# Radio-controlled tracked flail mower, 500 mm class

**Who needs it**
- A rental firm that hires to landscapers and councils for banks where nobody should walk behind a mower.
- Hirers are often untrained. Machines hit stones and come back dirty.

**What it must do**
- Cut: 500 mm class. Height set from the remote, at least 25 to 90 mm.
- Work on grass slopes up to 30°, along and across.
- Travel at 3.5 km/h or more.
- Drive 200 m back to the trailer with the engine stopped.
- On loss of radio or a press of the stop button, tracks and engine stop and the blades stand still within 5 s.

**Limits**
- Trailer space: 1,050 mm long, 1,000 mm wide, 750 mm high.
- Mass: 220 kg at most.
- Hosed down after every hire.
- Worn blades changed in the hire yard within 30 minutes, with hand tools.

**Must fit**
- The firm's stock engine: 212 cc, 5.1 kW at 3,600 rpm, 18 kg. It has a horizontal 20 mm shaft with a 6 mm key, 106 mm above a base with four M8 holes on 162 x 80 mm.
- The depot's 24 V chargers.

**Volume and cost**
- 300 machines a year.
- Factory cost: €5,000 or less.

**The maker**
- A sheet-metal and welding shop with a few lathes.
- No budget for press tools or moulds.
- Nobody on the staff is trained in hydraulics.

---

## What the bank asks for

I size at the 220 kg limit.

- **Climb at 30°:** 220 x 9.81 x sin 30° = 1,080 N, plus about 190 N of rolling drag. That is 635 N a track. At the sprocket's 87.5 mm working radius it needs 56 N·m.
- **Turning or stuck:** I take the gearmotor's peak, 145 N·m, as the load on each drive. It pulls 145 / 0.0875 = 1.66 kN.
- **Front idler in full reverse:** both runs of track pull on it, 2 x 1.66 = 3.3 kN.
- **Tipping sideways:** the tracks' outer edges are 410 mm from the middle. At 30° the centre of mass would have to be 410 / tan 30° = 710 mm up, which is above the whole machine.

## Who carries the engine

| Choice | Taken | Rejected, and why |
|---|---|---|
| Track drive | Two 24 V gearmotors, batteries, alternator | Hydrostatic: dead without the engine, and nobody here can service it |
| Engine's place | On the lifting deck, with the rotor | On the track frame: the belt centres would change by 60 mm over the lift |
| Sprocket | Raised, axle 180 mm up | On the ground run: the reducer would hang 35 mm above ground instead of 112 mm |
| Blade disconnect | Electric clutch with brake | Slackened belt: the rotor would coast |

The machine has two bodies. The track frame is two 4 mm side plates, cross tubes and a beam for each track. The deck holds rotor, engine, alternator, batteries and controls, and turns on the rear idlers' bolts. The price is that the actuator lifts the engine too.

## Lifting the deck

The rotor axis lies 480 mm from the pivot, so 10° of swing moves the cut from 20 to 100 mm. A 1,500 N actuator with 90 mm stroke pushes from a cross bar on the frame. Its smallest lever is 490 mm, which gives 735 N·m. I estimate the deck at 115 kg. Its centre of mass would have to lie 0.65 m ahead of the pivot to stall the lift, almost at its nose. The screw locks itself. At 9 mm/s the full stroke takes 10 s.

## Tracks that hold on rough ground

Each rubber track has 32 links of 50 mm and 566 mm on the ground. The pressure is 2,158 N / (2 x 0.566 x 0.11 m) = 17 kPa.

- **Drive:** the gearmotor gives 58 N·m rated at 120 rpm. Eleven teeth at 50 mm make 66 m/min, or 4 km/h. The 25 mm axle has 21 mm left under its keyseat. Taken as a round, that sees 80 MPa of shear at 145 N·m; C45 yields at about 175. Fatigue at the keyseat is still to be calculated.
- **Bogie:** two rollers rock ±10°. Fixed rollers would leave one hanging on every bump.
- **Wheels:** each runs on two sealed 6005 bearings over steel bushes. The M16 bolt clamps the bushes and not the balls.
- **Tension:** an M12 screw moves the front idler 40 mm. At 120 N·m its axle bolt clamps with about 37 kN. Two faces at a friction of 0.15 hold 11 kN against the 3.3 kN pull.

## Blades that survive stones

Fixed blades would pass every stone's blow to the rotor, so 24 knives swing in pairs on 12 pins. What a stone does to bolts and lugs has to be tested. The belt bay takes 50 mm of the deck's width, and the knives sweep 480 mm. The pulleys, 90 and 106 mm, turn the rotor at 3,060 rpm, and the tips run at 39 m/s. Each knife pulls 0.067 kg x 0.088 m x (320 rad/s)² = 600 N.

A pair sits on a hard bush between two lugs, so only bush and knives wear. One M10 bolt frees it. Both edges are ground, so a knife can be turned round. For larger repairs, once belt pan and belts are off, eight screws inside the hood release the rotor downward with its bearings and pulley.

Two A-section belts share 5,100 W / 17 m/s = 300 N. A sprung idler on their back keeps them tight. The clutch's 6 N·m brake gives 7.1 N·m at the rotor. With about 8 kg acting at 60 mm, the rotor stops in 0.029 x 320 / 7.1 = 1.3 s.

## Made without press tools

At 300 a year, laser and press brake need no dedicated tools. Only two wheels justify a foundry pattern.

| Pieces | Material | Process | What it asks of the shape |
|---|---|---|---|
| Frame, deck, gussets | Mild steel S235, 2 to 6 mm | Laser, brake, weld | Flat outlines, slots that locate |
| Cover, control box | Steel DC01, 1.5 mm | Laser, brake | Straight bends |
| Rotor lugs, stubs, carriers | Steel S355 | Laser or turned | Finished stubs held in a jig |
| Knives | Wear steel 450 HB | Laser, bend, grind | 12 mm bend radius |
| Sprockets | Ductile iron | Sand cast, hub turned | 3° draft |
| Front idlers | Cast iron | Sand cast, turned | Draft, at least 2 mm of stock |
| Rollers, pulleys | Aluminium 6061-T6 | Turned | Round |
| Wheel bushes, spacers | Free-cutting steel | Turned | Simple steps |
| Pivot bushes | Phosphor bronze | Turned | Flange takes side load |
| Curtains | Natural rubber | Die cut | Flat |

Engine, gearmotors, clutch, alternator, actuator, tracks, bearings, batteries and drivers are bought.

## Power, cables and the stop chain

Two 12 V, 20 Ah batteries in series feed the drivers through a 200 A breaker and a contactor. The 2 kW alternator charges them directly. Nothing yet holds its 70 A to what they may take; that needs a regulator that limits the batteries' own charging current, not what the tracks draw. The stop button cuts the supply that holds the contactor, track brakes, clutch and ignition relay. All four fail to the stopped state. On loss of radio the receiver's failsafe is set to send a stop, and the control board then cuts the same four.

The depot's charger plugs into a sealed socket with a screw cap, on the battery box's rear wall. Without it, cover and battery lid would have to come off for every charge. The cover's rear edge lies 316 mm up and the socket's top 216 mm. The lids' lip comes down to 52 mm above the socket, but stands only 7 mm behind the wall, so a hand reaches the cap from the rear. A 15 A fuse next to the main one guards the lead. Loaded to 80%, it lets a charger give 12 A. The batteries may allow less: 0.3 A per Ah, a common limit for sealed lead-acid, makes 6 A.

The control box has welded corners, a gasket and cable glands. The motor cables hang in loops, because the deck moves against the gearmotors. The panel cable has a plug, so the cover lifts off after four screws.

## Building and servicing

1. Weld and coat frame, deck, rotor and cover.
2. Fit bogies, front idlers, gearmotors and sprockets to the frame.
3. Fit rotor, engine, alternator, belts, batteries and control box to the deck.
4. Lower the deck into the frame, shim it, and put the two pivot bolts through rear idlers, frame and deck.
5. Fit cross bar, actuator, tracks and cover, then test every stop.

Slots for the bolts of engine and alternator let the belts go on once guard and pan are off.

## Check against the brief

| Target | Verdict |
|---|---|
| 500 mm class | Met as a class: 480 mm swept, 20 mm short of a full 500 |
| Cut 25 to 90 mm | Met: 20 to 100 mm |
| 30° slopes | To be tested: 56 of 58 N·m leaves little room for error in my guess of the drag, which has to be measured; grip, nose-up balance and the tilt that the engine's oil supply allows have to be settled too |
| 3.5 km/h | Met: 4 km/h at rated speed |
| 200 m without engine | To be tested: 3 min at 80 A takes 4 Ah; the rated 20 Ah shrink at that current, by how much their maker must say |
| Stops; blades within 5 s | To be tested: 1.3 s calculated, plus the failsafe's delay |
| 1,050 x 1,000 x 750 mm | Met: about 930 x 868 x 665 mm, at the worst deck height and with the front idlers fully forward |
| 220 kg | To be tested: 180 kg estimated |
| Hosing down | To be tested: alternator and track brakes have vents, so their makers must allow it or they need shields |
| Blades in 30 min | To be tested: 12 bolts |
| Stock engine | Met: drawn for its 20 mm shaft, 6 mm key, 106 mm height and M8 holes on 162 x 80 mm; the firm has to confirm the shaft's 73 mm length and tapped end, and the 24 V starter |
| Depot's 24 V chargers | To be tested: the voltage fits, and the fused, sealed socket is reached with the cover on, 100 mm below its edge; each charger's lead needs the socket's plug, and its current, 12 A at most and no more than the batteries' maker allows, has to be checked |
| 300 a year | To be tested: the processes suit it, with two foundry patterns, a steel-rule die and jigs; shop hours are open |
| €5,000 | Not costed: quotes and shop hours are needed before release; stock engine, bought drives and laser-cut sheet serve it |

Weak spots still open:

- The tracks run outside the cut. They leave 145 mm on the left and 195 mm on the right for the next pass. The firm has yet to be asked about that.
- At full alternator load about 2.5 kW of the engine's 5.1 kW goes to the tracks, so the rotor has half its power on a steep climb.
- A clogged rotor may ask for 19 N·m. The engine's peak gives 17, so the rotor slows. Here and on climbs the board must slow the tracks, which isn't worked out yet.
- The deck does not float, so it can scalp a sharp crest. If the firm needs float, the bar lugs must be lengthened and slotted.
- At the lowest cut the cover passes about 4 mm from the cross bar. This has to be checked on the first weldments, and the cover's sides cut back if they touch.
- If an idler's axle bolt is left loose, the tension gusset takes the 3.3 kN across its thin direction. It has to be calculated for that, or ribbed.

design.py (build123d, millimetres) builds the pieces and their assembly, and ends with product, the parts list, where each made piece names the folder of its shop programs. Its other words: bodies: what moves as one, the first standing still; joins: how the copies of a body hold; joints: a tree, each at 0 in the pose drawn; stops: copies that meet at the end of a range; loops: pins that close a linkage; couples: gears, screws, belts and cables; followers: pushed along until they touch; springs: their two ends; cables: drawn only; order: each copy with the way it comes from, and how far; show: about six seconds of the product at work; yearly: how many are made in a year; spec: the ratings, loads, sizes and flows of such a product; drives: what moves each axis. Part 1 of 4:

FILE: design.py
"""Radio-controlled tracked flail mower, 500 mm class. The front is at -x, the left side at -y."""

from functools import cache
from math import acos, asin, atan2, cos, degrees, dist, hypot, radians, sin, tan

from build123d import *


# ---------------------------------------------------------------- sizes

# Sheet, and the inside radius of its bends
SKIN, THIN, MEDIUM, PLATE, HEAVY = 1.5, 2, 3, 4, 6
RADIUS = {SKIN: 2, THIN: 2, MEDIUM: 3, PLATE: 5, HEAVY: 8}
CLEAR = {4: 4.5, 5: 5.5, 6: 6.6, 8: 9, 10: 11, 12: 13, 16: 16.5}  # clearance holes
SUNK_HEAD = 13.44  # of an M6 screw, ISO 10642
CLINCH = {5: (6.4, 8.7, 2), 6: (8.7, 11, 4)}  # clinch nuts: hole, body across, high
THICK_WASHER, CLOSE_10 = 5, 10.3  # a close hole for an M10 bolt
BOLT_BORE = 16.25  # bushes on the M16 axle bolts
KEYS = {20: (6, 6, 3.5, 2.8), 25: (8, 7, 4, 3.3)}  # DIN 6885 by shaft: width, height, depth in shaft, depth in hub
BEARINGS = {6005: (25, 47, 12), 2205: (25, 52, 18)}  # bore, outside, width
SHAFT_FIT, BORE_FIT = 0.008, -0.016  # pressed bearing seats, k5 and N7
SHAFT_SLIDE, BORE_SLIDE = -0.01, 0.012  # sliding seats, h6 and H7
STUB_CLIP_D, STUB_CLIP_GROOVE, STUB_CLIP_T = 23.9, 1.3, 1.2  # DIN 471 for a 25 shaft
CIRCLIPS = {47: (49.5, 1.85, 41, 1.75), 52: (55, 2.15, 45, 2)}  # DIN 472 by bore: groove's diameter and width, clip's inside and thickness

# Track, 110 x 50 x 32 links
TRACK_Y, TRACK_W, LINKS = 355, 110, 32
TRACK_BODY, TREAD_H, CORD = 11, 12, 7.5
GUIDE_H, GUIDE_IN, GUIDE_OUT = 24, 11, 19

# Wheels. Places on the track frame are (u, v): along the beam and square to it, from the rear idler's axle
ROLLER_R, ROLLER_HALF, ROLLER_WAIST, WAIST_HALF, ROLLER_SEAT = 44, 39, 15, 15, 23.5
IDLER_R, IDLER_RIM, IDLER_HUB_R, IDLER_HALF, IDLER_SEAT = 65, 18, 31, 30, 17.5
ROLLER_BORE, WHEEL_FLOAT, SHOULDER_D, NECK_L = 26, 0.15, 30, 6.8
IDLER_HOLES, IDLER_HOLE_R, IDLER_HOLE_D, IDLER_PHASE = 3, 44, 18, 43
TEETH, ROOT_R, TIP_R, SPROCKET_W, SPROCKET_HUB_R, SPROCKET_HALF = 11, 80, 97, 18, 24, 18
SPOKES, SPOKE_PHASE, SPROCKET_PHASE = 4, 75, 5
WEB, DRAFT, STOCK = 8, 3, 2  # castings
PIVOT = (240, TREAD_H + TRACK_BODY + ROLLER_R)
IDLER_U, SPROCKET_UV, BOGIE_UV, BAR_UV = -566, (-154, 107), (-310, 8), (-602, 259)
TILT = degrees(asin((IDLER_R - ROLLER_R) / -IDLER_U))
BOGIE_HALF, BOGIE_SWING, COLLAR_D, ROCKER_BORE, ROCKER_GAP = 81, 10, 25, 24, 1.3

# Track frame
SIDE_Y, SIDE_FRONT, SIDE_TOP, SIDE_BOTTOM, SIDE_LIP = 286, -644, 216, 30, (-546, -141)
BEAM_IN, BEAM_HALF_H, TOP_ENDS, CHEEK_BACK = 40, 22, (-543, -50), 58
BEAM_OUT, BEAM_TOP = BEAM_IN + PLATE, BEAM_HALF_H + PLATE
BEAM_GAP = TRACK_Y - BEAM_OUT - SIDE_Y - PLATE
SLIDE, SLOT_BACK = 20, 37
FORK_OUT, FORK_BASE, FORK_HALF_H, SCREW_V = BEAM_IN - 0.3, 85, 15, 41
FORK_IN = FORK_OUT - HEAVY
GUSSET_U, SPACER_D, SPACER_WALL = (-449, -290, -70), 25, 4
SPANNER_ROOM, CHEEK_SQUARE = 18, (-477, -3)
CROSS_TUBE, CROSS_TUBES = 40, ((-290, 56), (-70, 25))
SLOT_R, SLOT_W, GUIDE_ANGLE = 628, 17, 13.9
LIFT = (-3.7, 6.3)  # 20 to 100 mm cut
EYE_Y, EYE_W, TIE_ROD_L = 299, 32, 675

# Track drive; lengths run outward from the side plate's inner face
AXLE_D, OUTPUT_ENDS, AXLE_BEARING_AT, AXLE_END, PIN_AT = 25, (-96, -6), 28, 115, 107.5
SPROCKET_AT = TRACK_Y - SIDE_Y
AXLE_KEYS = ((-45, 56), (SPROCKET_AT + 1.5, 32))  # middle, length
KEY_RUN_OUT, AXLE_FLOAT = 6, 1
DRIVE_PCD, DRIVE_BOLTS, DRIVE_PILOT, DRIVE_FLANGE = 72, 6, 48, 8
MOTOR_OFFSET, MOTOR_TURN = 106, 3

# Deck
WALL_Y, DECK_TOP, DECK_T, DECK_FRONT, DECK_REAR, SKID_Z = 272, 281, 6, -60, 280, 42
WALL_OUT = WALL_Y + PLATE
END_Y, PIVOT_BORE, PIVOT_SHIM = 222, 25, 2
END_OUT = END_Y + PLATE
SKID_REAR, SKID_NOSE = -86, [(-409, 85, 15), (-335, SKID_Z, 20)]  # the skids stand 8 below the knives
GUARD_BAR, GUARD_BAR_D, PAD_T = (-409, 238), 16, 8
BOX_HALF, BOX_REAR, BOX_FLOOR, LID_FRONT, LID_REAR = 271, 402, 98, 262, 409
LID_SPLITS, LID_SCREWS = (-200, 222), [(271, y) for y in (-262, -212, -100, 60, 205, 234, 262)]
LID_HOLES, FUSE = [(318, -249), (318, -221), (335, 249), (372, 249)], (295, -235)
CLIPS, CLIP_REACH, CLIP_H = [(22, -83), (200, -83), (-35, 103)], 15, 6.3
RETAINER_SCREWS = [(373, 136), (373, 175)]
SPINE_CABLE, SPINE_HOLE = (10, 230), 44
STAY_W, STAY_SCREW_Y, TAIL_SCREW_Y = 24, 135, 140

# Cutter
ROTOR, TUBE_D, TUBE_WALL, TUBE_GAP, DISC_T = (-228, 172), 88.9, 4, 2, 10
ROTOR_Y, CHAMBER = (END_Y - WALL_Y) / 2, END_Y + WALL_Y
HOOD_R, HOOD_FRONT_Z, HOOD_REAR_Z, RAIL_X, RAIL_Z = 132, 135, 77, -402, 100
CURTAIN_Z, CURTAIN_HEM = 45, 15  # the curtains' lower edge; from their screws down to the steel's edge
CURTAIN_YS = [ROTOR_Y + 150 * (k - 1.5) for k in range(4)]
KNIFE_ROWS, KNIFE_PITCH = (0, 1, 2, 0, 2, 1, 2, 1, 0, 1, 2, 0), 38.2  # this order leaves no rocking couple
PIN_R, LUG_GAP, KNIFE_PLAY, KNIFE_W, KNIFE_NECK, KNIFE_LEG, KNIFE_ANGLE, KNIFE_BEND_R = 63, 8.8, 0.3, 32, 20, 36, 40, 12
KNIFE_BEVEL, KNIFE_BUSH_D, KNIFE_BORE = 35, 16, 10.2
CUTTER_PCD, CUTTER_BOLTS, CUTTER_R, CUTTER_FLANGE, CUTTER_SEAT, CUTTER_HOLE, CUTTER_FLOAT = 76, 6, 47, 12, 6, 34, 2
CARRIER_HALF, CARRIER_SCREWS = 76, [(x, z) for x in (-64, 64) for z in (0, -90)]
STUB_SHOULDER, STUB_SPIGOT = 28, 28

# Engine and belts; grooves to ISO 4183, section A
CRANK, CRANK_H, ENGINE_FEET = (105, DECK_TOP + 106), 106, [(x, y) for x in (-81, 81) for y in (105, 185)]
ENGINE_Y, ENGINE_SLIDE, FOOT_H, FOOT_HOLE = -37, 12, 16, 10.5
ALTERNATOR, ALTERNATOR_Y, ALTERNATOR_BOLTS, ALTERNATOR_SLIDE = (-196, 378), 172, 70, 22
BRACKET_OUT = ALTERNATOR_Y + HEAVY
RIB_SPAN, RIB_W, RIB_H = 176, 100, 125
PULLEY_Y, ROTOR_PULLEY_Y, PULLEY_BORE, PULLEY_SEAT_END = 185, 234, 20, 258
GROOVE_PITCH, GROOVE_EDGE, GROOVE_W, GROOVE_ABOVE, GROOVE_BELOW, GROOVE_ANGLE = 15, 10, 11, 2.75, 11, 34
ENGINE_PULLEY_D, ROTOR_PULLEY_D, ALTERNATOR_PULLEY_D = 90, 106, 63
CLUTCH_R, CLUTCH_STAY, CLUTCH_STAY_D = 58, 80, 10
ARM_PIVOT, ARM_L, ARM_ANGLE, ARM_SWING, BELT_IDLER_R = (20, 254), 80, 191, (-5, 17), 45
ARM_GAP, ARM_BOSS, ARM_BUSH_D, LEVER_L, LEVER_ANGLE = 2, 30, 16, 50, 96
SPRING_D, SPRING_WIRE, SPRING_L, SPRING_HOLE = 22, 2.5, 140, 5

# Belt enclosure
BAY_FLOOR, PAN_SCREWS = SKID_Z + 6.5, [(-324, 66), (-108, 66)]
BAY_FRONT = [(-267, 311), (-342, 240), (-342, BAY_FLOOR)]
BAY_REAR = [(SKID_REAR - 2.5, BAY_FLOOR), (SKID_REAR - 2.5, 180.5), (-26, 180.5), (-4, 205), (-4, DECK_TOP - DECK_T)]
GUARD_FRONT, GUARD_SLOPE, GUARD_L, GUARD_SLANT = (-260, 420), 5, 445, 76
GUARD_SCREWS, GUARD_LIP_SCREWS = [(243, 200), (243, 252)], (35, 230, 432)
WHIP, CLUTCH_LEAD = (172, 499), (203, 308)

# Lift actuator
RAM_Y, RAM_ANGLE, RAM_L, BAR_LUG, TOWER_IN = -85, 26, 228, 26, 22.5  # 195 to 285 between its pins
RAM_EYE_W, RAM_PIN_HOLE, RAM_PLAY = 20, 10.3, 0.3
TOWER_PIN_L, ROD_PIN_L, PIN_HOLE_FROM_END = 60, 40, 4.5  # clevis pins, ISO 2341

# Electrics
CASE_X, CASE_Y, CASE_L, CASE_W, CASE_H, MOUNT_H = 105, -199, 300, 142, 118, 8
CASE_MOUNTS = [(-104, -54), (-40, 54), (132, -50), (132, 50)]
DRIVERS, DRIVER_Z, DRIVER_SCREWS = (-96, 16), 62, (-38, 38)
SINK_L, SINK_BASE, SINK_H, SINK_FINS = 200, 6, 28, (6, 16, 26, 36)
FLOOR_GLANDS = [(-128, -4), (-128, -38)]
FRONT_GLANDS, REAR_GLANDS, PANEL_SOCKET = [(-45, 78), (-15, 78)], [(-45, 78), (-15, 78), (45, 78), (-15, 46), (15, 46), (45, 46)], (15, 78)
BLOCK_AT, BLOCK_SCREWS = (-35, -36), (-32, 32)
BLOCK_STUDS = {"plus": (22, -17), "minus": (22, 17), "left fuse": (-22, -19), "right fuse": (-22, -3), "return": (-22, 17)}
BOARD_X, BOARD_L, BOARD_W, BOARD_T, BOARD_HOLES = 70, 100, 130, 1.6, [(x, y) for x in (-45, 45) for y in (-60, 60)]
PLUGS = {"supply": (42, -46), "contactor": (42, -26), "panel": (42, -2), "engine": (42, 26), "clutch": (42, 46), "lift": (8, -57), "left driver": (-43, -30), "right driver": (-43, 2), "receiver": (5, 58)}
CASE_SCREW_Z, CASE_SCREW_YS, LID_Z, RECEIVER, BOARD_Z = 109, (-42, 42), CASE_H + 4, (10, 85), 8
GASKET_W, GASKET_T = 10, 6
BATTERY, BATTERY_YS, STRAP_X, STRAP_W = (77, 181, 167), (-78.5, 102.5), 343, 25
PAD_FREE, PAD_FITTED, RETAINER_ZS = 3, 2, (122, 189)
CONTACTOR, CONTACTOR_SCREWS = (319, -238), (-30, 30)
MAIN_FUSE, MAIN_FUSE_SCREWS = (-120, 235), (-28, 28)
CHARGE_FUSE, CHARGE_SOCKET = (-120, 195), (225, 205)
BREAKER, BREAKER_SCREWS = (-226, 157), (-34, 34)

# Cover: the side's corners, the two facets above its creases, and the panels between them
COVER_Y, FACET = WALL_OUT + 2, 41
COVER_PAD, COVER_PAD_T = (375, 230), 8
COVER_FRONT, COVER_APEX, COVER_REAR = (-325, 402), (-79, 508), (416, 442)
COVER_LOWER = [(382, 354), (419, 177), (348, 171), (151, 373), (-299, 373)]
BONNET_RISE, WELL_RISE, TAIL_RISE = 54, 46, 81  # heights above the creases
BONNET_FROM, BONNET_TO, WELL_TO, TAIL_FROM, TAIL_TO = 8, 197, 347, 372, 518  # along the creases
NOSE_L, NOSE_ANGLE, LIP_L, TAIL_BACK, TAIL_SKIRT = 152, 34, 23, 174, 38
VENTS, VENT_PITCH, VENT_W, VENT_L = 7, 17.7, 8, 46
PANEL_HOLES = (100, 45, -20)  # stop button, power switch, voltmeter


# ---------------------------------------------------------------- places


def polar(r, angle, about=(0, 0)):
    return about[0] + r * cos(radians(angle)), about[1] + r * sin(radians(angle))


def heading(a, b):
    return degrees(atan2(b[1] - a[1], b[0] - a[0]))


def on_beam(u, v):
    return polar(v, 90 - TILT, polar(u, -TILT, PIVOT))


def to_beam(point):
    return polar(dist(PIVOT, point), heading(PIVOT, point) + TILT)


def xyz(point, y=0):
    return [point[0], y, point[1]]


def across(point, y, way, turn=0):
    """A round piece at (x, z) whose own z runs along y, the way given."""
    return Location(Plane(xyz(point, y), x_dir=xyz(polar(1, turn)), z_dir=(0, way, 0)))


def upright(y):
    """A plate drawn in side view, from y toward the left."""
    return across((0, 0), y, -1)


def aimed(origin, way):
    return Location(Plane(origin, z_dir=way))


SIDES = (-1, 1)
BEAM = Pos(*xyz(PIVOT)) * Rot(0, TILT, 0)
IDLER, SPROCKET, BOGIE, BAR = on_beam(IDLER_U, 0), on_beam(*SPROCKET_UV), on_beam(*BOGIE_UV), on_beam(*BAR_UV)
ROLLERS = [(BOGIE[0] + k * BOGIE_HALF, PIVOT[1]) for k in SIDES]
GUIDE = polar(SLOT_R, 180 - GUIDE_ANGLE, PIVOT)
BAR_PIN, RAM_PIN = polar(BAR_LUG, RAM_ANGLE, BAR), polar(BAR_LUG + RAM_L, RAM_ANGLE, BAR)
STATIONS = [(ROTOR_Y + KNIFE_PITCH * (k - (len(KNIFE_ROWS) - 1) / 2), 120 * row - 90) for k, row in enumerate(KNIFE_ROWS)]
BELT_IDLER, LEVER_END = polar(ARM_L, ARM_ANGLE, ARM_PIVOT), polar(LEVER_L, LEVER_ANGLE, ARM_PIVOT)
ARM_Y = END_Y - ARM_GAP - HEAVY / 2
SPRING_LUG = polar(SPRING_L + SPRING_HOLE, 0, LEVER_END)
CLIP_SCREWS = [(x, y + CLIP_REACH) for x, y in CLIPS]
STRAP_YS = (BATTERY_YS[0] - BATTERY[1] / 2 - PAD_FITTED, BATTERY_YS[1] + BATTERY[1] / 2 + PAD_FITTED)
STRAP_SCREWS = [(STRAP_X, STRAP_YS[0] - 18), (STRAP_X, STRAP_YS[1] + 18)]


# ---------------------------------------------------------------- drawing helpers


def outline(*corners):
    """A face through corners (x, y) or (x, y, radius)."""
    points, runs = [Vector(c[0], c[1]) for c in corners], []
    for k, (corner, here) in enumerate(zip(corners, points)):
        if len(corner) < 3:
            runs.append((here, None, here))
            continue
        back, on = (points[k - 1] - here).normalized(), (points[(k + 1) % len(points)] - here).normalized()
        half, r = acos(back.dot(on)) / 2, corner[2]
        runs.append((here + back * (r / tan(half)), here + (back + on).normalized() * (r / sin(half) - r), here + on * (r / tan(half))))
    edges = []
    for (start, middle, end), following in zip(runs, runs[1:] + runs[:1]):
        if middle is not None:
            edges.append(Edge.make_three_point_arc(start, middle, end))
        if (following[0] - end).length > 1e-6:
            edges.append(Edge.make_line(end, following[0]))
    face = Face(Wire(edges))
    return face if face.normal_at().Z > 0 else -face


def strip(points, t):
    """The section of a bent sheet whose middle line runs through points."""
    flanks = []
    for side in (1, -1):
        flank = []
        for k, here in enumerate(points):
            before = heading(points[k - 1], here) if k else heading(here, points[1])
            turn = (heading(here, points[k + 1]) - before + 180) % 360 - 180 if k + 1 < len(points) else 0
            corner = polar(side * t / 2 / cos(radians(turn / 2)), before + turn / 2 + 90, here)
            flank.append((*corner, RADIUS[t] + t * (turn * side < 0)) if abs(turn) > 1e-6 else corner)
        flanks += flank[::side]
    return outline(*flanks)


def turned(*corners, mode=Mode.ADD):
    """Revolves a half section of (radius, z) about z."""
    revolve(Plane.XZ * outline(*corners), Axis.Z, mode=mode)


def leg(plane, a, b, angle, t, r=None):
    """The edge a-b of a sheet that lies on plane, to the right of a-b; its bend's axis; and the plane of the leg beyond."""
    r = r or RADIUS[t]
    start, end = plane.from_local_coords(a), plane.from_local_coords(b)
    edge = Plane(start, x_dir=end - start, z_dir=plane.z_dir)
    hinge = Axis(start + edge.z_dir * (t + r if angle > 0 else -r), edge.x_dir)
    bent = lambda way: way.rotate(Axis((0, 0, 0), edge.x_dir), angle)
    return edge, hinge, Plane(hinge.position + bent(start - hinge.position), x_dir=edge.x_dir, z_dir=bent(edge.z_dir))


def flange(plane, a, b, angle, t, *corners, r=None):
    """Bends a leg up (or down, if the angle is negative) from the edge a-b. corners: its outline from b round to a, along and away from the bend."""
    edge, hinge, beyond = leg(plane, a, b, angle, t, r)
    length = dist(a, b)
    cut = edge * (Plane.XZ * outline((0, 0), (length, 0), (length, t), (0, t)))
    revolve(cut, hinge if angle > 0 else hinge.reverse(), abs(angle))
    extrude(beyond * outline((0, 0), (length, 0), *corners), t, dir=beyond.z_dir)
    return beyond


def pierce(plane, spots, d, t):
    """Holes through one wall only."""
    with Locations(plane), Locations(*spots):
        Cylinder(d / 2, t, align=(Align.CENTER, Align.CENTER, Align.MIN), mode=Mode.SUBTRACT)


def rod(place, d, start, end, mode=Mode.ADD):
    with Locations(place * Pos(0, 0, (start + end) / 2)):
        Cylinder(d / 2, abs(end - start), mode=mode)


def block(xs, ys, zs, mode=Mode.ADD):
    with Locations((sum(xs) / 2, sum(ys) / 2, sum(zs) / 2)):
        Box(abs(xs[1] - xs[0]), abs(ys[1] - ys[0]), abs(zs[1] - zs[0]), mode=mode)


def rounded(xs, ys, r):
    return outline((xs[0], ys[0], r), (xs[1], ys[0], r), (xs[1], ys[1], r), (xs[0], ys[1], r))


def mirrored(shape):
    with BuildPart() as piece:
        add(shape)
        mirror(about=Plane.XY, mode=Mode.REPLACE)
    return piece.part


def tangents(wheels):
    """For a band that runs anticlockwise round wheels (centre, radius; negative on its back): the angle of its outward normal on each straight."""
    return [heading(a, b) - degrees(acos((ra - rb) / dist(a, b))) for (a, ra), (b, rb) in zip(wheels, wheels[1:] + wheels[:1])]


def band(wheels, grow=0):
    """That band's line, moved outward by grow."""
    angles, edges = tangents(wheels), []
    for k, (centre, r) in enumerate(wheels):
        wrap = (angles[k] - angles[k - 1]) % 360 - 360 * (r < 0)
        edges.append(Edge.make_three_point_arc(*[polar(r + grow, angles[k - 1] + wrap * f, centre) for f in (0, 0.5, 1)]))
        following, r_next = wheels[(k + 1) % len(wheels)]
        edges.append(Edge.make_line(polar(r + grow, angles[k], centre), polar(r_next + grow, angles[k], following)))
    return edges


def keyway(shaft_d, start, end):
    """Through a hub, on +x."""
    width, _, _, depth = KEYS[shaft_d]
    block((0, shaft_d / 2 + depth), (-width / 2, width / 2), (start, end), Mode.SUBTRACT)


def key_plane(shaft_d, middle):
    return Plane((shaft_d / 2 - KEYS[shaft_d][2], 0, middle), x_dir=(0, 0, 1), z_dir=(1, 0, 0))


def keyseat(shaft_d, middle, length, place=Location()):
    """In a shaft, on +x."""
    width = KEYS[shaft_d][0]
    extrude(place * (key_plane(shaft_d, middle) * rounded((-length / 2, length / 2), (-width / 2, width / 2), width / 2)), width, mode=Mode.SUBTRACT)


def sleeve(d, bore, length, edge=0.5):
    with BuildPart() as piece:
        turned((bore / 2, 0), (d / 2 - edge, 0), (d / 2, edge), (d / 2, length - edge), (d / 2 - edge, length), (bore / 2, length))
    return piece.part


def ring(d, bore, length):
    with BuildPart() as piece:
        with BuildSketch():
            Circle(d / 2)
            Circle(bore / 2, mode=Mode.SUBTRACT)
        extrude(amount=length)
    return piece.part


# ---------------------------------------------------------------- track frame

DRIVE_HOLES = [polar(DRIVE_PCD / 2, 30 + k * 360 / DRIVE_BOLTS) for k in range(DRIVE_BOLTS)]


def side_plate(*windows):
    with BuildPart() as plate:
        with BuildSketch():
            add(outline((SIDE_FRONT, SIDE_BOTTOM, 10), (-135, SIDE_BOTTOM, 10), (-105, -25, 10), (46, -25, 25), (-108, SIDE_TOP, 45), (SIDE_FRONT, SIDE_TOP, 14)))
            Circle(CLEAR[16] / 2, mode=Mode.SUBTRACT)
            first, last = (180 - GUIDE_ANGLE - angle + TILT for angle in LIFT)
            SlotArc(Edge.make_three_point_arc(*[polar(SLOT_R, a) for a in (first, (first + last) / 2, last)]), SLOT_W, mode=Mode.SUBTRACT)
            for spot in windows:
                with Locations(spot):
                    Circle(21, mode=Mode.SUBTRACT)
            with Locations(Location(SPROCKET_UV, MOTOR_TURN + TILT)):
                Circle(DRIVE_PILOT / 2 + 0.2, mode=Mode.SUBTRACT)
                with Locations(*DRIVE_HOLES):
                    Circle(CLEAR[8] / 2, mode=Mode.SUBTRACT)
        extrude(amount=PLATE)
        length = SIDE_LIP[1] - SIDE_LIP[0]
        flange(Plane.XY, (SIDE_LIP[0], SIDE_TOP), (SIDE_LIP[1], SIDE_TOP), 90, PLATE, (length, 17, 5), (0, 17, 5))
    return plate.part


def make_left_side_plate():
    return side_plate((-366, 95), (-480, 105))


def make_right_side_plate():
    """It has no windows, for the belts run behind it."""
    return mirrored(side_plate())


def beam_cheek(*back):
    with BuildPart() as cheek:
        with BuildSketch():
            add(rounded((IDLER_U - SLIDE - 15, 18), (-BEAM_HALF_H, BEAM_HALF_H), BEAM_HALF_H))
            if back:
                add(outline(*back))
            else:
                with Locations(CHEEK_SQUARE):
                    RectangleRounded(8, 8, 0.5, mode=Mode.SUBTRACT)
            with Locations((IDLER_U + (SLOT_BACK - SLIDE) / 2, 0)):
                SlotCenterToCenter(SLOT_BACK + SLIDE + 16 - CLEAR[16], CLEAR[16], mode=Mode.SUBTRACT)
            with Locations((0, 0), BOGIE_UV):
                Circle(CLEAR[16] / 2, mode=Mode.SUBTRACT)
            for side, roller in zip(SIDES, ROLLERS):  # the top of each notch is the bogie's stop
                u, v = to_beam(polar(dist(BOGIE, roller), heading(BOGIE, roller) + side * BOGIE_SWING, BOGIE))
                top, low = v + COLLAR_D / 2, -BEAM_HALF_H - 1
                add(outline((u + side * 44, low), (u + side * 12, top, 12), (u - side * 18, top, 12), (u - side * 24, low)), mode=Mode.SUBTRACT)
        extrude(amount=PLATE)
    return cheek.part


def make_beam_cheek():
    return beam_cheek()


def make_inner_cheek():
    """Its high back carries the beam's bending over the notches."""
    front, rear = TOP_ENDS
    return beam_cheek((front, 0), (front, BEAM_TOP), (front + 48, CHEEK_BACK, 10), (rear - 70, CHEEK_BACK, 10), (rear - 25, BEAM_TOP), (rear, BEAM_TOP), (rear, 0))


def make_beam_top():
    """Lies on the outer cheek, at +y, and butts on the inner one. It is open under both tension nuts, for the spanner."""
    (front, rear), throat = TOP_ENDS, [GUSSET_U[0] - SPANNER_ROOM, GUSSET_U[0] + HEAVY + SPANNER_ROOM]
    with BuildPart() as top:
        with BuildSketch():
            add(outline((throat[1], -BEAM_IN), (rear, -BEAM_IN), (rear, BEAM_OUT), (front, BEAM_OUT), (front, 31), (throat[0] - 9, 31), (throat[0], BEAM_IN), (throat[1], BEAM_IN)))
            for roller in ROLLERS:  # the rollers' flanges and the sprocket's teeth dip through
                u = to_beam(roller)[0]
                for side, edge in ((1, BEAM_IN), (-1, -BEAM_OUT)):
                    add(outline((u - 46, side * 19, 2), (u - 8, side * 13.5), (u + 8, side * 13.5), (u + 46, side * 19, 2), (u + 46, edge, 2), (u - 46, edge, 2)), mode=Mode.SUBTRACT)
            with Locations((SPROCKET_UV[0], 0)):
                RectangleRounded(114, SPROCKET_W + 5, 2, mode=Mode.SUBTRACT)
        extrude(amount=PLATE / 2, both=True)
    return top.part


CHEEK_SLOT = rounded((BEAM_GAP, BEAM_GAP + PLATE + 0.6), (0, CHEEK_BACK + 0.6), 0.4)  # straddles the inner cheek, and locates it by one side


def make_tension_gusset():
    """Its tongue dips between the cheeks, and ties them."""
    middle, tongue = BEAM_GAP + BEAM_OUT, BEAM_IN - 0.3
    with BuildPart() as gusset:
        with BuildSketch():
            add(outline((0, BEAM_TOP), (middle - tongue, BEAM_TOP), (middle - tongue, 8, 2), (middle + BEAM_IN, 8, 2), (middle + BEAM_IN, BEAM_TOP), (middle + BEAM_OUT, BEAM_TOP), (middle + BEAM_OUT, 31), (middle + 17, 36, 4), (middle + 17, 56, 8),
                        (middle - 15, 60, 10), (6, 88, 4), (6, 158), (0, 158)))
            add(CHEEK_SLOT, mode=Mode.SUBTRACT)
            with Locations((middle, SCREW_V)):
                Circle(CLEAR[12] / 2, mode=Mode.SUBTRACT)
        extrude(amount=HEAVY)
    return gusset.part


def make_middle_gusset():
    with BuildPart() as gusset:
        with BuildSketch():
            add(outline((0, BEAM_TOP), (BEAM_GAP + BEAM_OUT + 17, BEAM_TOP), (BEAM_GAP + BEAM_OUT + 17, 34), (6, 130), (0, 130)))
            add(CHEEK_SLOT, mode=Mode.SUBTRACT)
        extrude(amount=HEAVY)
    return gusset.part


def make_rear_gusset():
    with BuildPart() as gusset:
        extrude(outline((0, -15), (BEAM_GAP, -15), (BEAM_GAP, BEAM_TOP), (62, BEAM_TOP), (62, 33), (0, 52)), HEAVY)
    return gusset.part


def make_cross_tube():
    with BuildPart() as tube:
        with BuildSketch():
            RectangleRounded(CROSS_TUBE, CROSS_TUBE, 5)
            RectangleRounded(CROSS_TUBE - 2 * MEDIUM, CROSS_TUBE - 2 * MEDIUM, 2, mode=Mode.SUBTRACT)
        extrude(amount=2 * SIDE_Y)
    return tube.part


def spacer_tube(length):
    return ring(SPACER_D, SPACER_D - 2 * SPACER_WALL, length)


def make_pivot_spacer():
    return spacer_tube(BEAM_GAP)


def make_bogie_spacer():
    return spacer_tube(2 * BEAM_IN)


def make_bar_eye():
    with BuildPart() as eye:
        turned((BOLT_BORE / 2, -EYE_W / 2), (19, -EYE_W / 2), (23, -11, 8), (23, 11, 8), (19, EYE_W / 2), (BOLT_BORE / 2, EYE_W / 2))
        rod(Rot(90, 0, 0), 30, 14, BAR_UV[1] - SIDE_TOP)
        rod(Rot(-90, 0, 0), 7, 20, 26)  # oiling boss
    return eye.part


BAR_IN = EYE_Y - EYE_W / 2
LUG_IN = RAM_EYE_W / 2 + RAM_PLAY


def make_cross_bar():
    return spacer_tube(2 * BAR_IN)


def make_bar_lug():
    with BuildPart() as lug:
        with BuildSketch():
            add(Face(Wire(band([((0, 0), 19), ((BAR_LUG, 0), 11)]))))
            Circle(SPACER_D / 2 + 0.18, mode=Mode.SUBTRACT)
            with Locations((BAR_LUG, 0)):
                Circle(RAM_PIN_HOLE / 2, mode=Mode.SUBTRACT)
        extrude(amount=HEAVY / 2, both=True)
    return lug.part


# ---------------------------------------------------------------- wheels and tracks

WHEEL_BORE, WHEEL_OUTSIDE, WHEEL_BEARING_W = BEARINGS[6005]
WHEEL_SEAT_R = (WHEEL_OUTSIDE + BORE_FIT) / 2


def make_roller():
    face = ROLLER_HALF - 3
    half = [(ROLLER_BORE / 2, ROLLER_SEAT - 2), (20, ROLLER_SEAT - 2), (20, ROLLER_SEAT), (WHEEL_SEAT_R, ROLLER_SEAT), (WHEEL_SEAT_R, face - 0.5), (WHEEL_SEAT_R + 0.5, face),
            (36, face), (39, ROLLER_HALF), (ROLLER_R - 1.5, ROLLER_HALF), (ROLLER_R, ROLLER_HALF - 1.5), (ROLLER_R, GUIDE_OUT + 2), (ROLLER_WAIST, WAIST_HALF)]
    with BuildPart() as roller:
        turned(*half, *[(r, -z) for r, z in reversed(half)])
    return roller.part


def idler_casting(stock):
    """The front idler as cast, with stock on tread and hub faces."""
    slope = tan(radians(DRAFT))
    rim = [(IDLER_R + stock + 1, 0), (IDLER_R + stock + 1 - slope * IDLER_RIM / 2, IDLER_RIM / 2)] if stock else [(IDLER_R, IDLER_RIM / 2 - 1.5), (IDLER_R - 1.5, IDLER_RIM / 2)]
    half = [*rim, (57, IDLER_RIM / 2, 1.5), (55, WEB / 2, 3), (IDLER_HUB_R + 1, WEB / 2, 3), (IDLER_HUB_R + 1 - slope * (IDLER_HALF + stock - WEB / 2), IDLER_HALF + stock), (0, IDLER_HALF + stock)]
    with BuildPart() as wheel:
        turned(*half, *[(r, -z, *radius) for r, z, *radius in reversed(half) if z])
    return wheel.part


def make_front_idler():
    bore = [(20, IDLER_SEAT), (WHEEL_SEAT_R, IDLER_SEAT), (WHEEL_SEAT_R, IDLER_HALF - 0.5), (WHEEL_SEAT_R + 0.5, IDLER_HALF), (0, IDLER_HALF)]
    with BuildPart() as idler:
        add(idler_casting(0))
        turned(*bore, *[(r, -z) for r, z in reversed(bore)], mode=Mode.SUBTRACT)
        with PolarLocations(IDLER_HOLE_R, IDLER_HOLES):
            Hole(IDLER_HOLE_D / 2)
    return idler.part


def wheel_bush(seat, end, neck_d=SHOULDER_D):
    """Two of these meet in the wheel's middle and take the bolt's pull. The inner rings slide on them and float between the shoulders, so that the balls take none of it."""
    r, bore, shoulder, neck = (WHEEL_BORE + SHAFT_SLIDE) / 2, BOLT_BORE / 2, seat + WHEEL_BEARING_W + WHEEL_FLOAT, neck_d / 2
    step = [(SHOULDER_D / 2, end - NECK_L), (neck, end - NECK_L)] if neck_d < SHOULDER_D else []
    with BuildPart() as bush:
        turned((bore, 0), (r - 0.3, 0), (r, 1), (r, shoulder), (SHOULDER_D / 2, shoulder), *step, (neck, end - 0.3), (neck - 0.3, end), (bore + 0.3, end), (bore, end - 0.3))
    return bush.part


def make_idler_bush():
    return wheel_bush(IDLER_SEAT, FORK_IN)


def make_rear_bush():
    return wheel_bush(ROLLER_SEAT, BEAM_IN)


def make_bogie_bush():
    return wheel_bush(ROLLER_SEAT, BEAM_OUT + ROCKER_GAP, COLLAR_D)


ROCKER_ENDS = [(x - BOGIE[0], z - BOGIE[1]) for x, z in ROLLERS]


def make_rocker():
    with BuildPart() as rocker:
        with BuildSketch():
            for end in ROCKER_ENDS:
                add(Face(Wire(band([((0, 0), 17), (end, 14)]))))
            Circle(ROCKER_BORE / 2, mode=Mode.SUBTRACT)
            with Locations(*ROCKER_ENDS):
                Circle(CLEAR[16] / 2, mode=Mode.SUBTRACT)
        extrude(amount=HEAVY)
    return rocker.part


def flanged_bush(flange_d, flange_t, d, length, bore_d=BOLT_BORE):
    bore = bore_d / 2
    with BuildPart() as bush:
        turned((bore, 0), (flange_d / 2, 0), (flange_d / 2, flange_t), (d / 2, flange_t), (d / 2, length - 0.4), (d / 2 - 0.4, length), (bore, length))
    return bush.part


ROCKER_BUSH_L, PIVOT_BUSH_L = ROCKER_GAP + HEAVY + 0.3, SIDE_Y - PIVOT_SHIM - WALL_Y + 0.4


def make_rocker_bush():
    return flanged_bush(30, ROCKER_GAP - 0.4, ROCKER_BORE - 0.08, ROCKER_BUSH_L)


def make_pivot_bush():
    return flanged_bush(38, SIDE_Y - PIVOT_SHIM - WALL_OUT - 0.3, PIVOT_BORE - 0.08, PIVOT_BUSH_L)


def make_fork_plate():
    with BuildPart() as plate:
        with BuildSketch():
            add(outline((-FORK_OUT, -FORK_HALF_H), (FORK_OUT, -FORK_HALF_H), (FORK_OUT, FORK_HALF_H), (20, FORK_HALF_H, 2), (14, SCREW_V + 13, 8), (-14, SCREW_V + 13, 8), (-20, FORK_HALF_H, 2), (-FORK_OUT, FORK_HALF_H)))
            with Locations((0, SCREW_V)):
                Circle(CLEAR[12] / 2, mode=Mode.SUBTRACT)
        extrude(amount=HEAVY)
    return plate.part


def make_fork_arm():
    h = FORK_HALF_H
    with BuildPart() as arm:
        with BuildSketch():
            add(outline((-h, -h, h), (FORK_BASE - HEAVY, -h), (FORK_BASE - HEAVY, h), (-h, h, h)))
            Circle(CLEAR[16] / 2, mode=Mode.SUBTRACT)
        extrude(amount=HEAVY)
    return arm.part


def sprocket_casting(stock):
    """The sprocket as cast, with stock on the hub's faces."""
    rim_in, window_out, window_in, spoke, rib = 68, 62, 34, 20, 9
    with BuildSketch() as rim:
        Circle(ROOT_R)
        with PolarLocations(0, TEETH):
            add(outline((ROOT_R - 6, -18.5), (TIP_R, -8.5, 3), (TIP_R, 8.5, 3), (ROOT_R - 6, 18.5)))
        fillet([v for v in rim.vertices() if abs(hypot(v.X, v.Y) - ROOT_R) < 1e-3], 4)
    with BuildSketch() as pockets:
        Circle(rim_in)
        Circle(SPROCKET_HUB_R + 3, mode=Mode.SUBTRACT)
        with PolarLocations(0, SPOKES // 2, SPOKE_PHASE, 180):
            Rectangle(2 * ROOT_R, rib, mode=Mode.SUBTRACT)
        fillet(pockets.vertices(), 8)
    with BuildSketch() as windows:
        Circle(window_out)
        Circle(window_in, mode=Mode.SUBTRACT)
        with PolarLocations(0, SPOKES // 2, SPOKE_PHASE, 180):
            Rectangle(2 * ROOT_R, spoke, mode=Mode.SUBTRACT)
        fillet(windows.vertices(), 7)
    with BuildPart() as wheel:
        extrude(rim.sketch, SPROCKET_W / 2, taper=DRAFT)
        extrude(Pos(0, 0, SPROCKET_W / 2) * pockets.sketch, (WEB - SPROCKET_W) / 2, taper=15, mode=Mode.SUBTRACT)
        fillet([e for e in wheel.edges() if abs(e.bounding_box().min.Z - WEB / 2) + e.bounding_box().size.Z < 0.01], 2.5)
        extrude(Pos(0, 0, WEB / 2) * windows.sketch, -WEB / 2, taper=2 * DRAFT, mode=Mode.SUBTRACT)
        high = SPROCKET_HALF + stock
        foot = SPROCKET_HUB_R + 0.5
        turned((0, 0), (foot + 2.2, 0), (foot + 2.2, SPROCKET_W / 2), (foot, SPROCKET_W / 2, 2), (foot - (high - SPROCKET_W / 2) * tan(radians(DRAFT)), high), (0, high))
        mirror(about=Plane.XY)
    return wheel.part


def make_sprocket():
    r, z = AXLE_D / 2, SPROCKET_HALF
    with BuildPart() as sprocket:
        add(sprocket_casting(0))
        turned((0, -z), (r + 0.5, -z), (r, 0.5 - z), (r, z - 0.5), (r + 0.5, z), (0, z), mode=Mode.SUBTRACT)
        keyway(AXLE_D, -z, z)
    return sprocket.part


TRACK_WHEELS = [(SPROCKET, ROOT_R), (IDLER, IDLER_R), (PIVOT, ROLLER_R)]


def track_places(shift):
    """One frame a link on the track's inner face, y pointing outward; shift in pitches from the steel cores."""
    cord = band(TRACK_WHEELS, CORD)
    length, places = sum(e.length for e in cord), []
    first = radians(SPROCKET_PHASE + 2.5 * 360 / TEETH - tangents(TRACK_WHEELS)[-1] % 360) * (ROOT_R + CORD)
    for k in range(LINKS):
        run = (first + (k + shift) * length / LINKS) % length
        for edge in cord:
            if run <= edge.length:
                point, way = edge @ (run / edge.length), edge % (run / edge.length)
                places.append(Location(point, degrees(atan2(way.Y, way.X)) + 180) * Pos(0, -CORD))
                break
            run -= edge.length
    return places


def make_track():
    half, top = TRACK_W / 2, TRACK_BODY + TREAD_H

    def lug(foot, crown, low, high, foot_zs, crown_zs):
        pad = lambda length, y, zs: Wire.make_polygon([(-length / 2, y, zs[0]), (length / 2, y, zs[0]), (length / 2, y, zs[1]), (-length / 2, y, zs[1])])
        return Solid.make_loft([pad(foot, low, foot_zs), pad(crown, high, crown_zs)], True)

    with BuildPart() as track:
        with BuildSketch():
            add(Face(Wire(band(TRACK_WHEELS, TRACK_BODY))))
            add(Face(Wire(band(TRACK_WHEELS))), mode=Mode.SUBTRACT)
        extrude(amount=half, both=True)
        add([place * Solid.make_box(37, 30, 2 * GUIDE_IN - 1, Plane((-18.5, -10, 0.5 - GUIDE_IN))) for place in track_places(0.5)], mode=Mode.SUBTRACT)
        lugs = []
        for side, shift in ((1, 0.3), (-1, 0.8)):  # the two halves of the tread are staggered
            guide = lug(21, 11, 2, -GUIDE_H, (side * GUIDE_IN, side * GUIDE_OUT), (side * (GUIDE_IN + 0.5), side * 14.5))
            edge = lug(26, 11, TRACK_BODY - 4, top + 1, (side * 30, side * (half - 0.5)), (side * 33, side * (half - 3)))
            inner = lug(30, 19, TRACK_BODY - 4, top + 1, (side * 12, side * 29), (side * 14, side * 27))
            lugs += [place * guide for place in track_places(0)] + [place * edge for place in track_places(shift)] + [place * inner for place in track_places(shift + 0.25)]
        add(lugs)
        extrude(Face(Wire(band(TRACK_WHEELS, top))), TRACK_W, both=True, mode=Mode.INTERSECT)
    return track.part


# ---------------------------------------------------------------- track drive

AXLE_BEARING_END = AXLE_BEARING_AT + BEARINGS[6005][2]
CIRCLIP_AT = AXLE_BEARING_END + AXLE_FLOAT
AXLE_SHOULDER = SPROCKET_AT + SPROCKET_HALF - 0.5
AXLE_THREAD, AXLE_PITCH, RELIEF_R, RELIEF_W = 16, 1.5, 6.9, 3
AXLE_KEYSEATS = (AXLE_KEYS[0], (AXLE_KEYS[1][0] + KEY_RUN_OUT / 2, AXLE_KEYS[1][1] + KEY_RUN_OUT))  # the outer one is open at the end


def make_drive_axle():
    """Slides in from inboard like a bolt, h6 all along; the castle nut draws output shaft, spacers, bearing and sprocket against its head."""
    r, thread, head = (AXLE_D + SHAFT_SLIDE) / 2, AXLE_THREAD / 2, OUTPUT_ENDS[0]
    with BuildPart() as axle:
        turned((0, head - 6), (15, head - 6), (16, head - 5), (16, head), (r, head), (r, AXLE_SHOULDER - 0.5), (r - 0.5, AXLE_SHOULDER),
               (RELIEF_R, AXLE_SHOULDER), (RELIEF_R, AXLE_SHOULDER + RELIEF_W), (thread, AXLE_SHOULDER + RELIEF_W), (thread, AXLE_END - 1.2), (thread - 1.2, AXLE_END), (0, AXLE_END))
        for middle, length in AXLE_KEYSEATS:
            keyseat(AXLE_D, middle, length)
        rod(Pos(0, 0, PIN_AT) * Rot(90, 0, 0), 4, -10, 10, Mode.SUBTRACT)
    return axle.part


def make_inner_spacer():
    return sleeve(31, AXLE_D + 0.1, AXLE_BEARING_AT - OUTPUT_ENDS[1])


def circlip_groove(bore, start):
    """Its corners, from the bore's mouth inward."""
    groove_d, width, _, _ = CIRCLIPS[bore]
    seat = (bore + BORE_SLIDE) / 2
    return (seat, start + width), (groove_d / 2, start + width), (groove_d / 2, start), (seat, start)


def make_axle_housing():
    """The gearmotor locates the axle; this bearing's outer ring floats between shoulder and circlip."""
    outside, face, floor, end = BEARINGS[6005][1], PLATE + DRIVE_FLANGE, AXLE_BEARING_AT - AXLE_FLOAT, 46
    pilot, seat = (DRIVE_PILOT - 0.05) / 2, (outside + BORE_SLIDE) / 2
    with BuildPart() as housing:
        turned((20, -4), (pilot - 0.5, -4), (pilot, -3.5), (pilot, PLATE), (45, PLATE), (45, face - 1), (44, face), (28, face), (28, end - 1), (27, end), (seat + 0.5, end), (seat, end - 0.5),
               *circlip_groove(outside, CIRCLIP_AT), (seat, floor), (20, floor))
        with Locations(*DRIVE_HOLES):
            Hole(CLEAR[8] / 2)
    return housing.part


def make_axle_spacer():
    return sleeve(31, AXLE_D + 0.1, SPROCKET_AT - SPROCKET_HALF - AXLE_BEARING_END)


def make_gearmotor():
    """Parallel-shaft reducer with a hollow output; the motor points inboard, and its brake's vented shield outboard."""
    motor = Pos(MOTOR_OFFSET, 0)
    with BuildPart() as unit:
        extrude(Pos(0, 0, -24) * Face(Wire(band([((0, 0), 68), ((MOTOR_OFFSET, 0), 57)]))), 72, dir=(0, 0, -1))
        chamfer(unit.edges().group_by(Axis.Z)[0] + unit.edges().group_by(Axis.Z)[-1], 3)
        rod(Pos(), 96, -24, 0)
        rod(motor, 112, -27, -17)
        rod(motor, 104, -246, -96)
        rod(motor, 112, -108, -96)
        rod(motor, 112, -256, -238)
        with Locations(motor * Pos(0, 0, -173)), PolarLocations(53, 10, 54, 280):
            Box(6, 4, 130)
        block((MOTOR_OFFSET - 72, MOTOR_OFFSET - 48), (-18, 18), (-216, -170))  # socket
        with BuildSketch(Plane.XY.offset(-17)):
            with Locations(motor):
                with PolarLocations(50, 30):
                    Circle(2.2)
                for k in range(4):
                    SlotArc(Edge.make_three_point_arc(*[polar(38, 90 * k + a) for a in (-5, 25, 55)]), 9)
        extrude(amount=-4, mode=Mode.SUBTRACT)
        with BuildSketch(Plane.XY.offset(-17)):
            with Locations(motor):
                Circle(12)
                with PolarLocations(24, 6, 25):
                    RegularPolygon(5, 6)
        extrude(amount=2)
        rod(Pos(), 40.2, -96, 0, Mode.SUBTRACT)
        rod(Pos(), DRIVE_PILOT, -5, 0, Mode.SUBTRACT)
        with Locations(*DRIVE_HOLES):
            Hole(4, 18)
    return unit.part


def make_gearmotor_output():
    with BuildPart() as shaft:
        inner, outer = OUTPUT_ENDS
        turned((AXLE_D / 2, inner + 0.5), (AXLE_D / 2 + 0.5, inner), (20, inner), (20, outer), (AXLE_D / 2, outer))
        keyway(AXLE_D, inner, outer)
    return shaft.part


# ---------------------------------------------------------------- deck

CUTTER_HOLES = [polar(CUTTER_PCD / 2, 90 + k * 360 / CUTTER_BOLTS) for k in range(CUTTER_BOLTS)]
BAR_R, BAR_ANGLE = dist(PIVOT, BAR), heading(PIVOT, BAR)
BAY_BACK = [(SKID_REAR, 178, 2), (-25, 178, 8), (-1.5, 204, 8)]  # the edge behind the bay's rear strip


def deck_wall(*skid):
    """What both walls share: arch over the drive, pivot leg, and a notch in which the cross bar passes."""
    with BuildSketch() as wall:
        add(outline((-418, 302, 10), (-436, 275, 10), (-409, 131, 15), *skid, (250, 255, 58), (250, 128, 15), (PIVOT[0] - 28, 98, 10),
                    (PIVOT[0] - 28, PIVOT[1] - 26, 24), (PIVOT[0] + 26, PIVOT[1] - 26, 24), (DECK_REAR, BOX_FLOOR), (DECK_REAR, DECK_TOP), (DECK_FRONT, DECK_TOP), (-80, 319, 10), (-155, 366, 10), (-253, 366, 10),
                    (-312, 337, 10), (-337, 362), (-380, 299)))
        SlotArc(Edge.make_three_point_arc(*[polar(BAR_R, BAR_ANGLE + a, PIVOT) for a in (LIFT[1], 0, LIFT[0])]), 33, mode=Mode.SUBTRACT)
        with Locations(PIVOT):
            Circle(PIVOT_BORE / 2, mode=Mode.SUBTRACT)
        with Locations(GUARD_BAR, GUIDE):
            Circle(CLEAR[8] / 2, mode=Mode.SUBTRACT)
        with Locations((-206, 359)):
            SlotOverall(17, 4, mode=Mode.SUBTRACT)
        with Locations((-399, 187)):
            SlotOverall(10, 4, 90, mode=Mode.SUBTRACT)
    return wall.sketch


def rotor_way():
    """A rotor housing comes up this slot, and its round end is the housing's pilot."""
    with BuildSketch() as way:
        with Locations(ROTOR):
            with Locations((0, -100)):
                SlotCenterToCenter(200, 2 * CUTTER_R + 0.6, 90)
            with Locations(*CARRIER_SCREWS):
                Circle(CLEAR[8] / 2)
    return way.sketch


def make_left_wall():
    with BuildPart() as wall:
        extrude(deck_wall(*SKID_NOSE, (SKID_REAR, SKID_Z, 8), (SKID_REAR, 190, 15), (10, 255, 20)), PLATE)
        extrude(rotor_way(), PLATE, mode=Mode.SUBTRACT)
    return wall.part


def make_right_wall():
    """The belt pan is its skid, and shuts the hole through which the belts pass round the rotor pulley."""
    with BuildPart() as wall:
        extrude(deck_wall(SKID_NOSE[0], (-347, BAY_FLOOR, 8), (SKID_REAR, BAY_FLOOR), *BAY_BACK, (-1.5, 255, 12)), PLATE)
        with Locations(ROTOR):
            Hole(ROTOR_PULLEY_D / 2 + 20)
    return wall.part


def make_end_plate():
    x, z, r, top = *ROTOR, HOOD_R + 10, DECK_TOP - DECK_T
    with BuildPart() as plate:
        with BuildSketch():
            add(outline((x, 146), (SKID_NOSE[0][0], 146, 8), *SKID_NOSE, (SKID_REAR, SKID_Z, 4), *BAY_BACK, (ARM_PIVOT[0] + 16, ARM_PIVOT[1] - 10, 15), (ARM_PIVOT[0] + 16, top), (x, top)))
            with Locations(ROTOR):
                Circle(r)
            with Locations((x, SKID_Z)):
                Rectangle(2 * r, 50, align=(Align.CENTER, Align.MAX), mode=Mode.SUBTRACT)
            add(rotor_way(), mode=Mode.SUBTRACT)
            with Locations(ARM_PIVOT):
                Circle(CLOSE_10 / 2, mode=Mode.SUBTRACT)
            first, last = (ARM_ANGLE - angle for angle in ARM_SWING[::-1])  # the slot's ends stop the idler arm
            SlotArc(Edge.make_three_point_arc(*[polar(ARM_L, a, ARM_PIVOT) for a in (first + 1, (first + last) / 2, last - 1)]), ARM_BUSH_D + 2.8, mode=Mode.SUBTRACT)
            with Locations(*PAN_SCREWS):
                Circle(CLEAR[6] / 2, mode=Mode.SUBTRACT)
        extrude(amount=PLATE)
    return plate.part


def make_hood():
    r, front, rear = HOOD_R + MEDIUM, HOOD_FRONT_Z - ROTOR[1], HOOD_REAR_Z - ROTOR[1]
    with BuildPart() as hood:
        with BuildSketch():
            add(outline((r, rear), (r, r, r), (-r, r, r), (-r, front), (-HOOD_R, front), (-HOOD_R, HOOD_R, HOOD_R), (HOOD_R, HOOD_R, HOOD_R), (HOOD_R, rear)))
        extrude(amount=CHAMBER)
        for y in CURTAIN_YS:
            rod(Pos(0, rear + CURTAIN_HEM, END_Y - y) * Rot(0, 90, 0), CLEAR[6], 0, r, Mode.SUBTRACT)
    return hood.part


def make_curtain_rail():
    """Carries the front curtain so far ahead that, folded straight back, it stays 11 clear of the knives. So does the short rear one."""
    x, z = RAIL_X + MEDIUM / 2, HOOD_FRONT_Z + MEDIUM / 2
    with BuildPart() as rail:
        extrude(strip([(ROTOR[0] - HOOD_R - MEDIUM, z), (x, z), (x, RAIL_Z)], MEDIUM), CHAMBER)
        pierce(Plane.YZ.offset(RAIL_X), [(RAIL_Z + CURTAIN_HEM, END_Y - y) for y in CURTAIN_YS], CLEAR[6], MEDIUM)
    return rail.part


def curtain_bar(low, t):
    with BuildPart() as bar:
        with BuildSketch():
            add(rounded((-CHAMBER / 2 + 2, CHAMBER / 2 - 2), (low, 12), 3))
            with Locations(*[(y - ROTOR_Y, 0) for y in CURTAIN_YS]):
                Circle(CLEAR[6] / 2, mode=Mode.SUBTRACT)
        extrude(amount=t)
    return bar.part


def make_curtain():
    return curtain_bar(CURTAIN_Z - RAIL_Z - CURTAIN_HEM, PLATE)


def make_rear_curtain():
    return curtain_bar(CURTAIN_Z - HOOD_REAR_Z - CURTAIN_HEM, PLATE)


def make_curtain_strip():
    return curtain_bar(-12, MEDIUM)


def make_front_panel():
    with BuildPart() as panel:
        extrude(strip([(-400, 298), (-416, 298), (-431, 274), (-427, 252)], MEDIUM), 2 * WALL_Y)
    return panel.part

def make_guard_bar():
    with BuildPart() as bar:
        rod(Pos(), GUARD_BAR_D, -WALL_Y, WALL_Y)
        for side in SIDES:
            rod(Pos(), 8, side * WALL_Y, side * (WALL_Y - 22), Mode.SUBTRACT)
    return bar.part


def make_guide_pad():
    return sleeve(26, 8.5, PAD_T, 1)


def on_case(spots):
    return [(CASE_X + x, CASE_Y + y) for x, y in spots]


def make_engine_plate():
    """Notched for the belts; a tongue runs forward to the hood, under the alternator."""
    hood, notch = polar(HOOD_R + MEDIUM, degrees(asin((DECK_TOP - DECK_T - ROTOR[1]) / (HOOD_R + MEDIUM))), ROTOR)[0], BAY_REAR[-1][0] - MEDIUM / 2
    with BuildPart() as plate:
        with BuildSketch():
            add(outline((DECK_FRONT, -WALL_Y), (DECK_REAR, -WALL_Y), (DECK_REAR, WALL_Y), (notch, WALL_Y), (notch, END_OUT, 2), (hood + 13, END_OUT), (hood + 13, END_Y), (hood, END_Y), (hood, 60), (DECK_FRONT, 60, 10)))
            with Locations(*[(CRANK[0] + x, ENGINE_Y + y) for x, y in ENGINE_FEET]):
                SlotCenterToCenter(2 * ENGINE_SLIDE, CLEAR[8], mode=Mode.SUBTRACT)
            with Locations((ARM_PIVOT[0], ARM_Y)):  # for the idler arm's lever
                RectangleRounded(36, HEAVY + 3, 2, mode=Mode.SUBTRACT)
            with Locations(*on_case(FLOOR_GLANDS)):
                Circle(17.5, mode=Mode.SUBTRACT)
            with Locations(*on_case(CASE_MOUNTS), *LID_SCREWS, *GUARD_SCREWS, *CLIP_SCREWS):  # M6
                Circle(3, mode=Mode.SUBTRACT)
        extrude(amount=DECK_T)
    return plate.part


def make_deck_spine():
    """Between the gearmotors, it carries the tracks' thrust from the battery box's floor to the hood. A drive axle and a motor cable pass its holes."""
    rear, top = DECK_REAR - THIN, DECK_TOP - DECK_T
    with BuildPart() as spine:
        with BuildSketch():
            add(outline((-160, top), (-160, 185), (-8, 185, 20), (30, 130, 30), (205, 130, 30), (240, BOX_FLOOR, 20), (rear, BOX_FLOOR), (rear, top)))
            with Locations(ROTOR):
                Circle(HOOD_R + MEDIUM, mode=Mode.SUBTRACT)
            with Locations((SPROCKET[0], SPROCKET[1] + 3), SPINE_CABLE):
                Circle(SPINE_HOLE / 2, mode=Mode.SUBTRACT)
        extrude(amount=HEAVY)
    return spine.part


def make_tower_plate():
    with BuildPart() as plate:
        with BuildSketch():
            add(Face(Wire(band([(RAM_PIN, 16), ((-185, 265), 5), ((-25, 265), 5)]))))
            with Locations((0, DECK_TOP)):
                Rectangle(500, 50, align=(Align.CENTER, Align.MAX), mode=Mode.SUBTRACT)
            with Locations(ROTOR):
                Circle(HOOD_R + MEDIUM, mode=Mode.SUBTRACT)
            with Locations(RAM_PIN):
                Circle(RAM_PIN_HOLE / 2, mode=Mode.SUBTRACT)
            add(outline((-146, 316, 10), (-76, 316, 10), (-124, 420, 10)), mode=Mode.SUBTRACT)
        extrude(amount=PLATE)
    return plate.part


ALTERNATOR_HOLES = [(i * ALTERNATOR_BOLTS / 2, k * ALTERNATOR_BOLTS / 2) for i in SIDES for k in SIDES]


GUARD_LIP = [polar(18, GUARD_SLOPE + 90, polar(along, GUARD_SLOPE, GUARD_FRONT)) for along in GUARD_LIP_SCREWS]


def make_alternator_bracket():
    """Also the belt guard's inner wall; the crankcase shuts the gap in which the crankshaft is lowered."""
    gap = [CRANK[0] + side * (38 + ENGINE_SLIDE) for side in SIDES]
    with BuildPart() as plate:
        with BuildSketch():
            add(outline((-298, DECK_TOP), (236, DECK_TOP), (236, 290), (196, 470, 10), (188, 512, 8), (gap[1], 512, 6), (gap[1], CRANK[1] - 38, 35), (gap[0], CRANK[1] - 38, 35), (gap[0], 474, 6),
                        (-130, 458, 8), (-136, 480, 6), (-170, 480, 6), (-176, 454, 8), (-298, 443, 12)))
            with Locations(ROTOR):
                Circle(HOOD_R + MEDIUM, mode=Mode.SUBTRACT)
            with Locations(ALTERNATOR):
                SlotCenterToCenter(2 * ALTERNATOR_SLIDE, 32, mode=Mode.SUBTRACT)
                with Locations(*ALTERNATOR_HOLES):
                    SlotCenterToCenter(2 * ALTERNATOR_SLIDE, CLEAR[8], mode=Mode.SUBTRACT)
            with Locations(polar(CLUTCH_STAY, 180, CRANK)):
                Circle(CLOSE_10 / 2, mode=Mode.SUBTRACT)
            with Locations(CLUTCH_LEAD):
                Circle(9, mode=Mode.SUBTRACT)
            with Locations(*GUARD_LIP, WHIP):  # M6
                Circle(3, mode=Mode.SUBTRACT)
        extrude(amount=HEAVY)
    return plate.part


def make_bracket_rib():
    """One each side of the alternator."""
    with BuildPart() as rib:
        extrude(outline((0, 0), (RIB_W, 0), (RIB_W, 8), (8, RIB_H), (0, RIB_H)), HEAVY)
    return rib.part


def make_clutch_stay():
    with BuildPart() as pin:
        rod(Pos(), CLUTCH_STAY_D, 0, 44)
    return pin.part


def make_spring_lug():
    high = SPRING_LUG[1] - DECK_TOP
    with BuildPart() as lug:
        with BuildSketch():
            add(outline((-9, -high), (24, -high), (7, 9, 6), (-9, 9, 8)))
            Circle(SPRING_HOLE / 2, mode=Mode.SUBTRACT)
        extrude(amount=HEAVY / 2, both=True)
    return lug.part


def bay_strip(points):
    with BuildPart() as piece:
        extrude(strip(points, MEDIUM), WALL_Y - END_OUT)
    return piece.part


def make_bay_front():
    return bay_strip(BAY_FRONT)


def make_bay_rear():
    return bay_strip(BAY_REAR)


def make_belt_pan():
    """Drawn in side view, on the leg that lies on the right wall. Its floor is that side's skid, and two tabs are screwed to the end plate."""
    (x, z), front, bend = ROTOR, BAY_FRONT[-1][0] - 2, RADIUS[MEDIUM] + MEDIUM
    low, length, width = SKID_Z + bend, SKID_REAR - front, WALL_OUT - RADIUS[MEDIUM] - END_OUT - bend
    tabs = [SKID_REAR - spot[0] for spot in PAN_SCREWS]
    with BuildPart() as pan:
        extrude(outline((front, low), (SKID_REAR, low), (x + 83, 140, 40), (x + 83, z + 83, 70), (x - 83, z + 83, 70), (x - 83, 140, 40)), MEDIUM)
        near, far = tabs[1] + 17, tabs[0] - 17
        floor = flange(Plane.XY, (SKID_REAR, low), (front, low), 90, MEDIUM, (length, width), (far, width), (far, width + 5.5), (near, width + 5.5), (near, width), (0, width))
        flange(floor, (length, width - 3), (length, 4), 30, MEDIUM, (width - 7, 28, 4), (0, 28, 4))
        for middle, (_, height) in zip(tabs, PAN_SCREWS):
            tab = flange(floor, (middle - 13, width), (middle + 13, width), 90, MEDIUM, (26, height - low + 13, 4), (0, height - low + 13, 4))
            pierce(tab, [(13, height - low)], CLINCH[6][0], MEDIUM)
    return pan.part
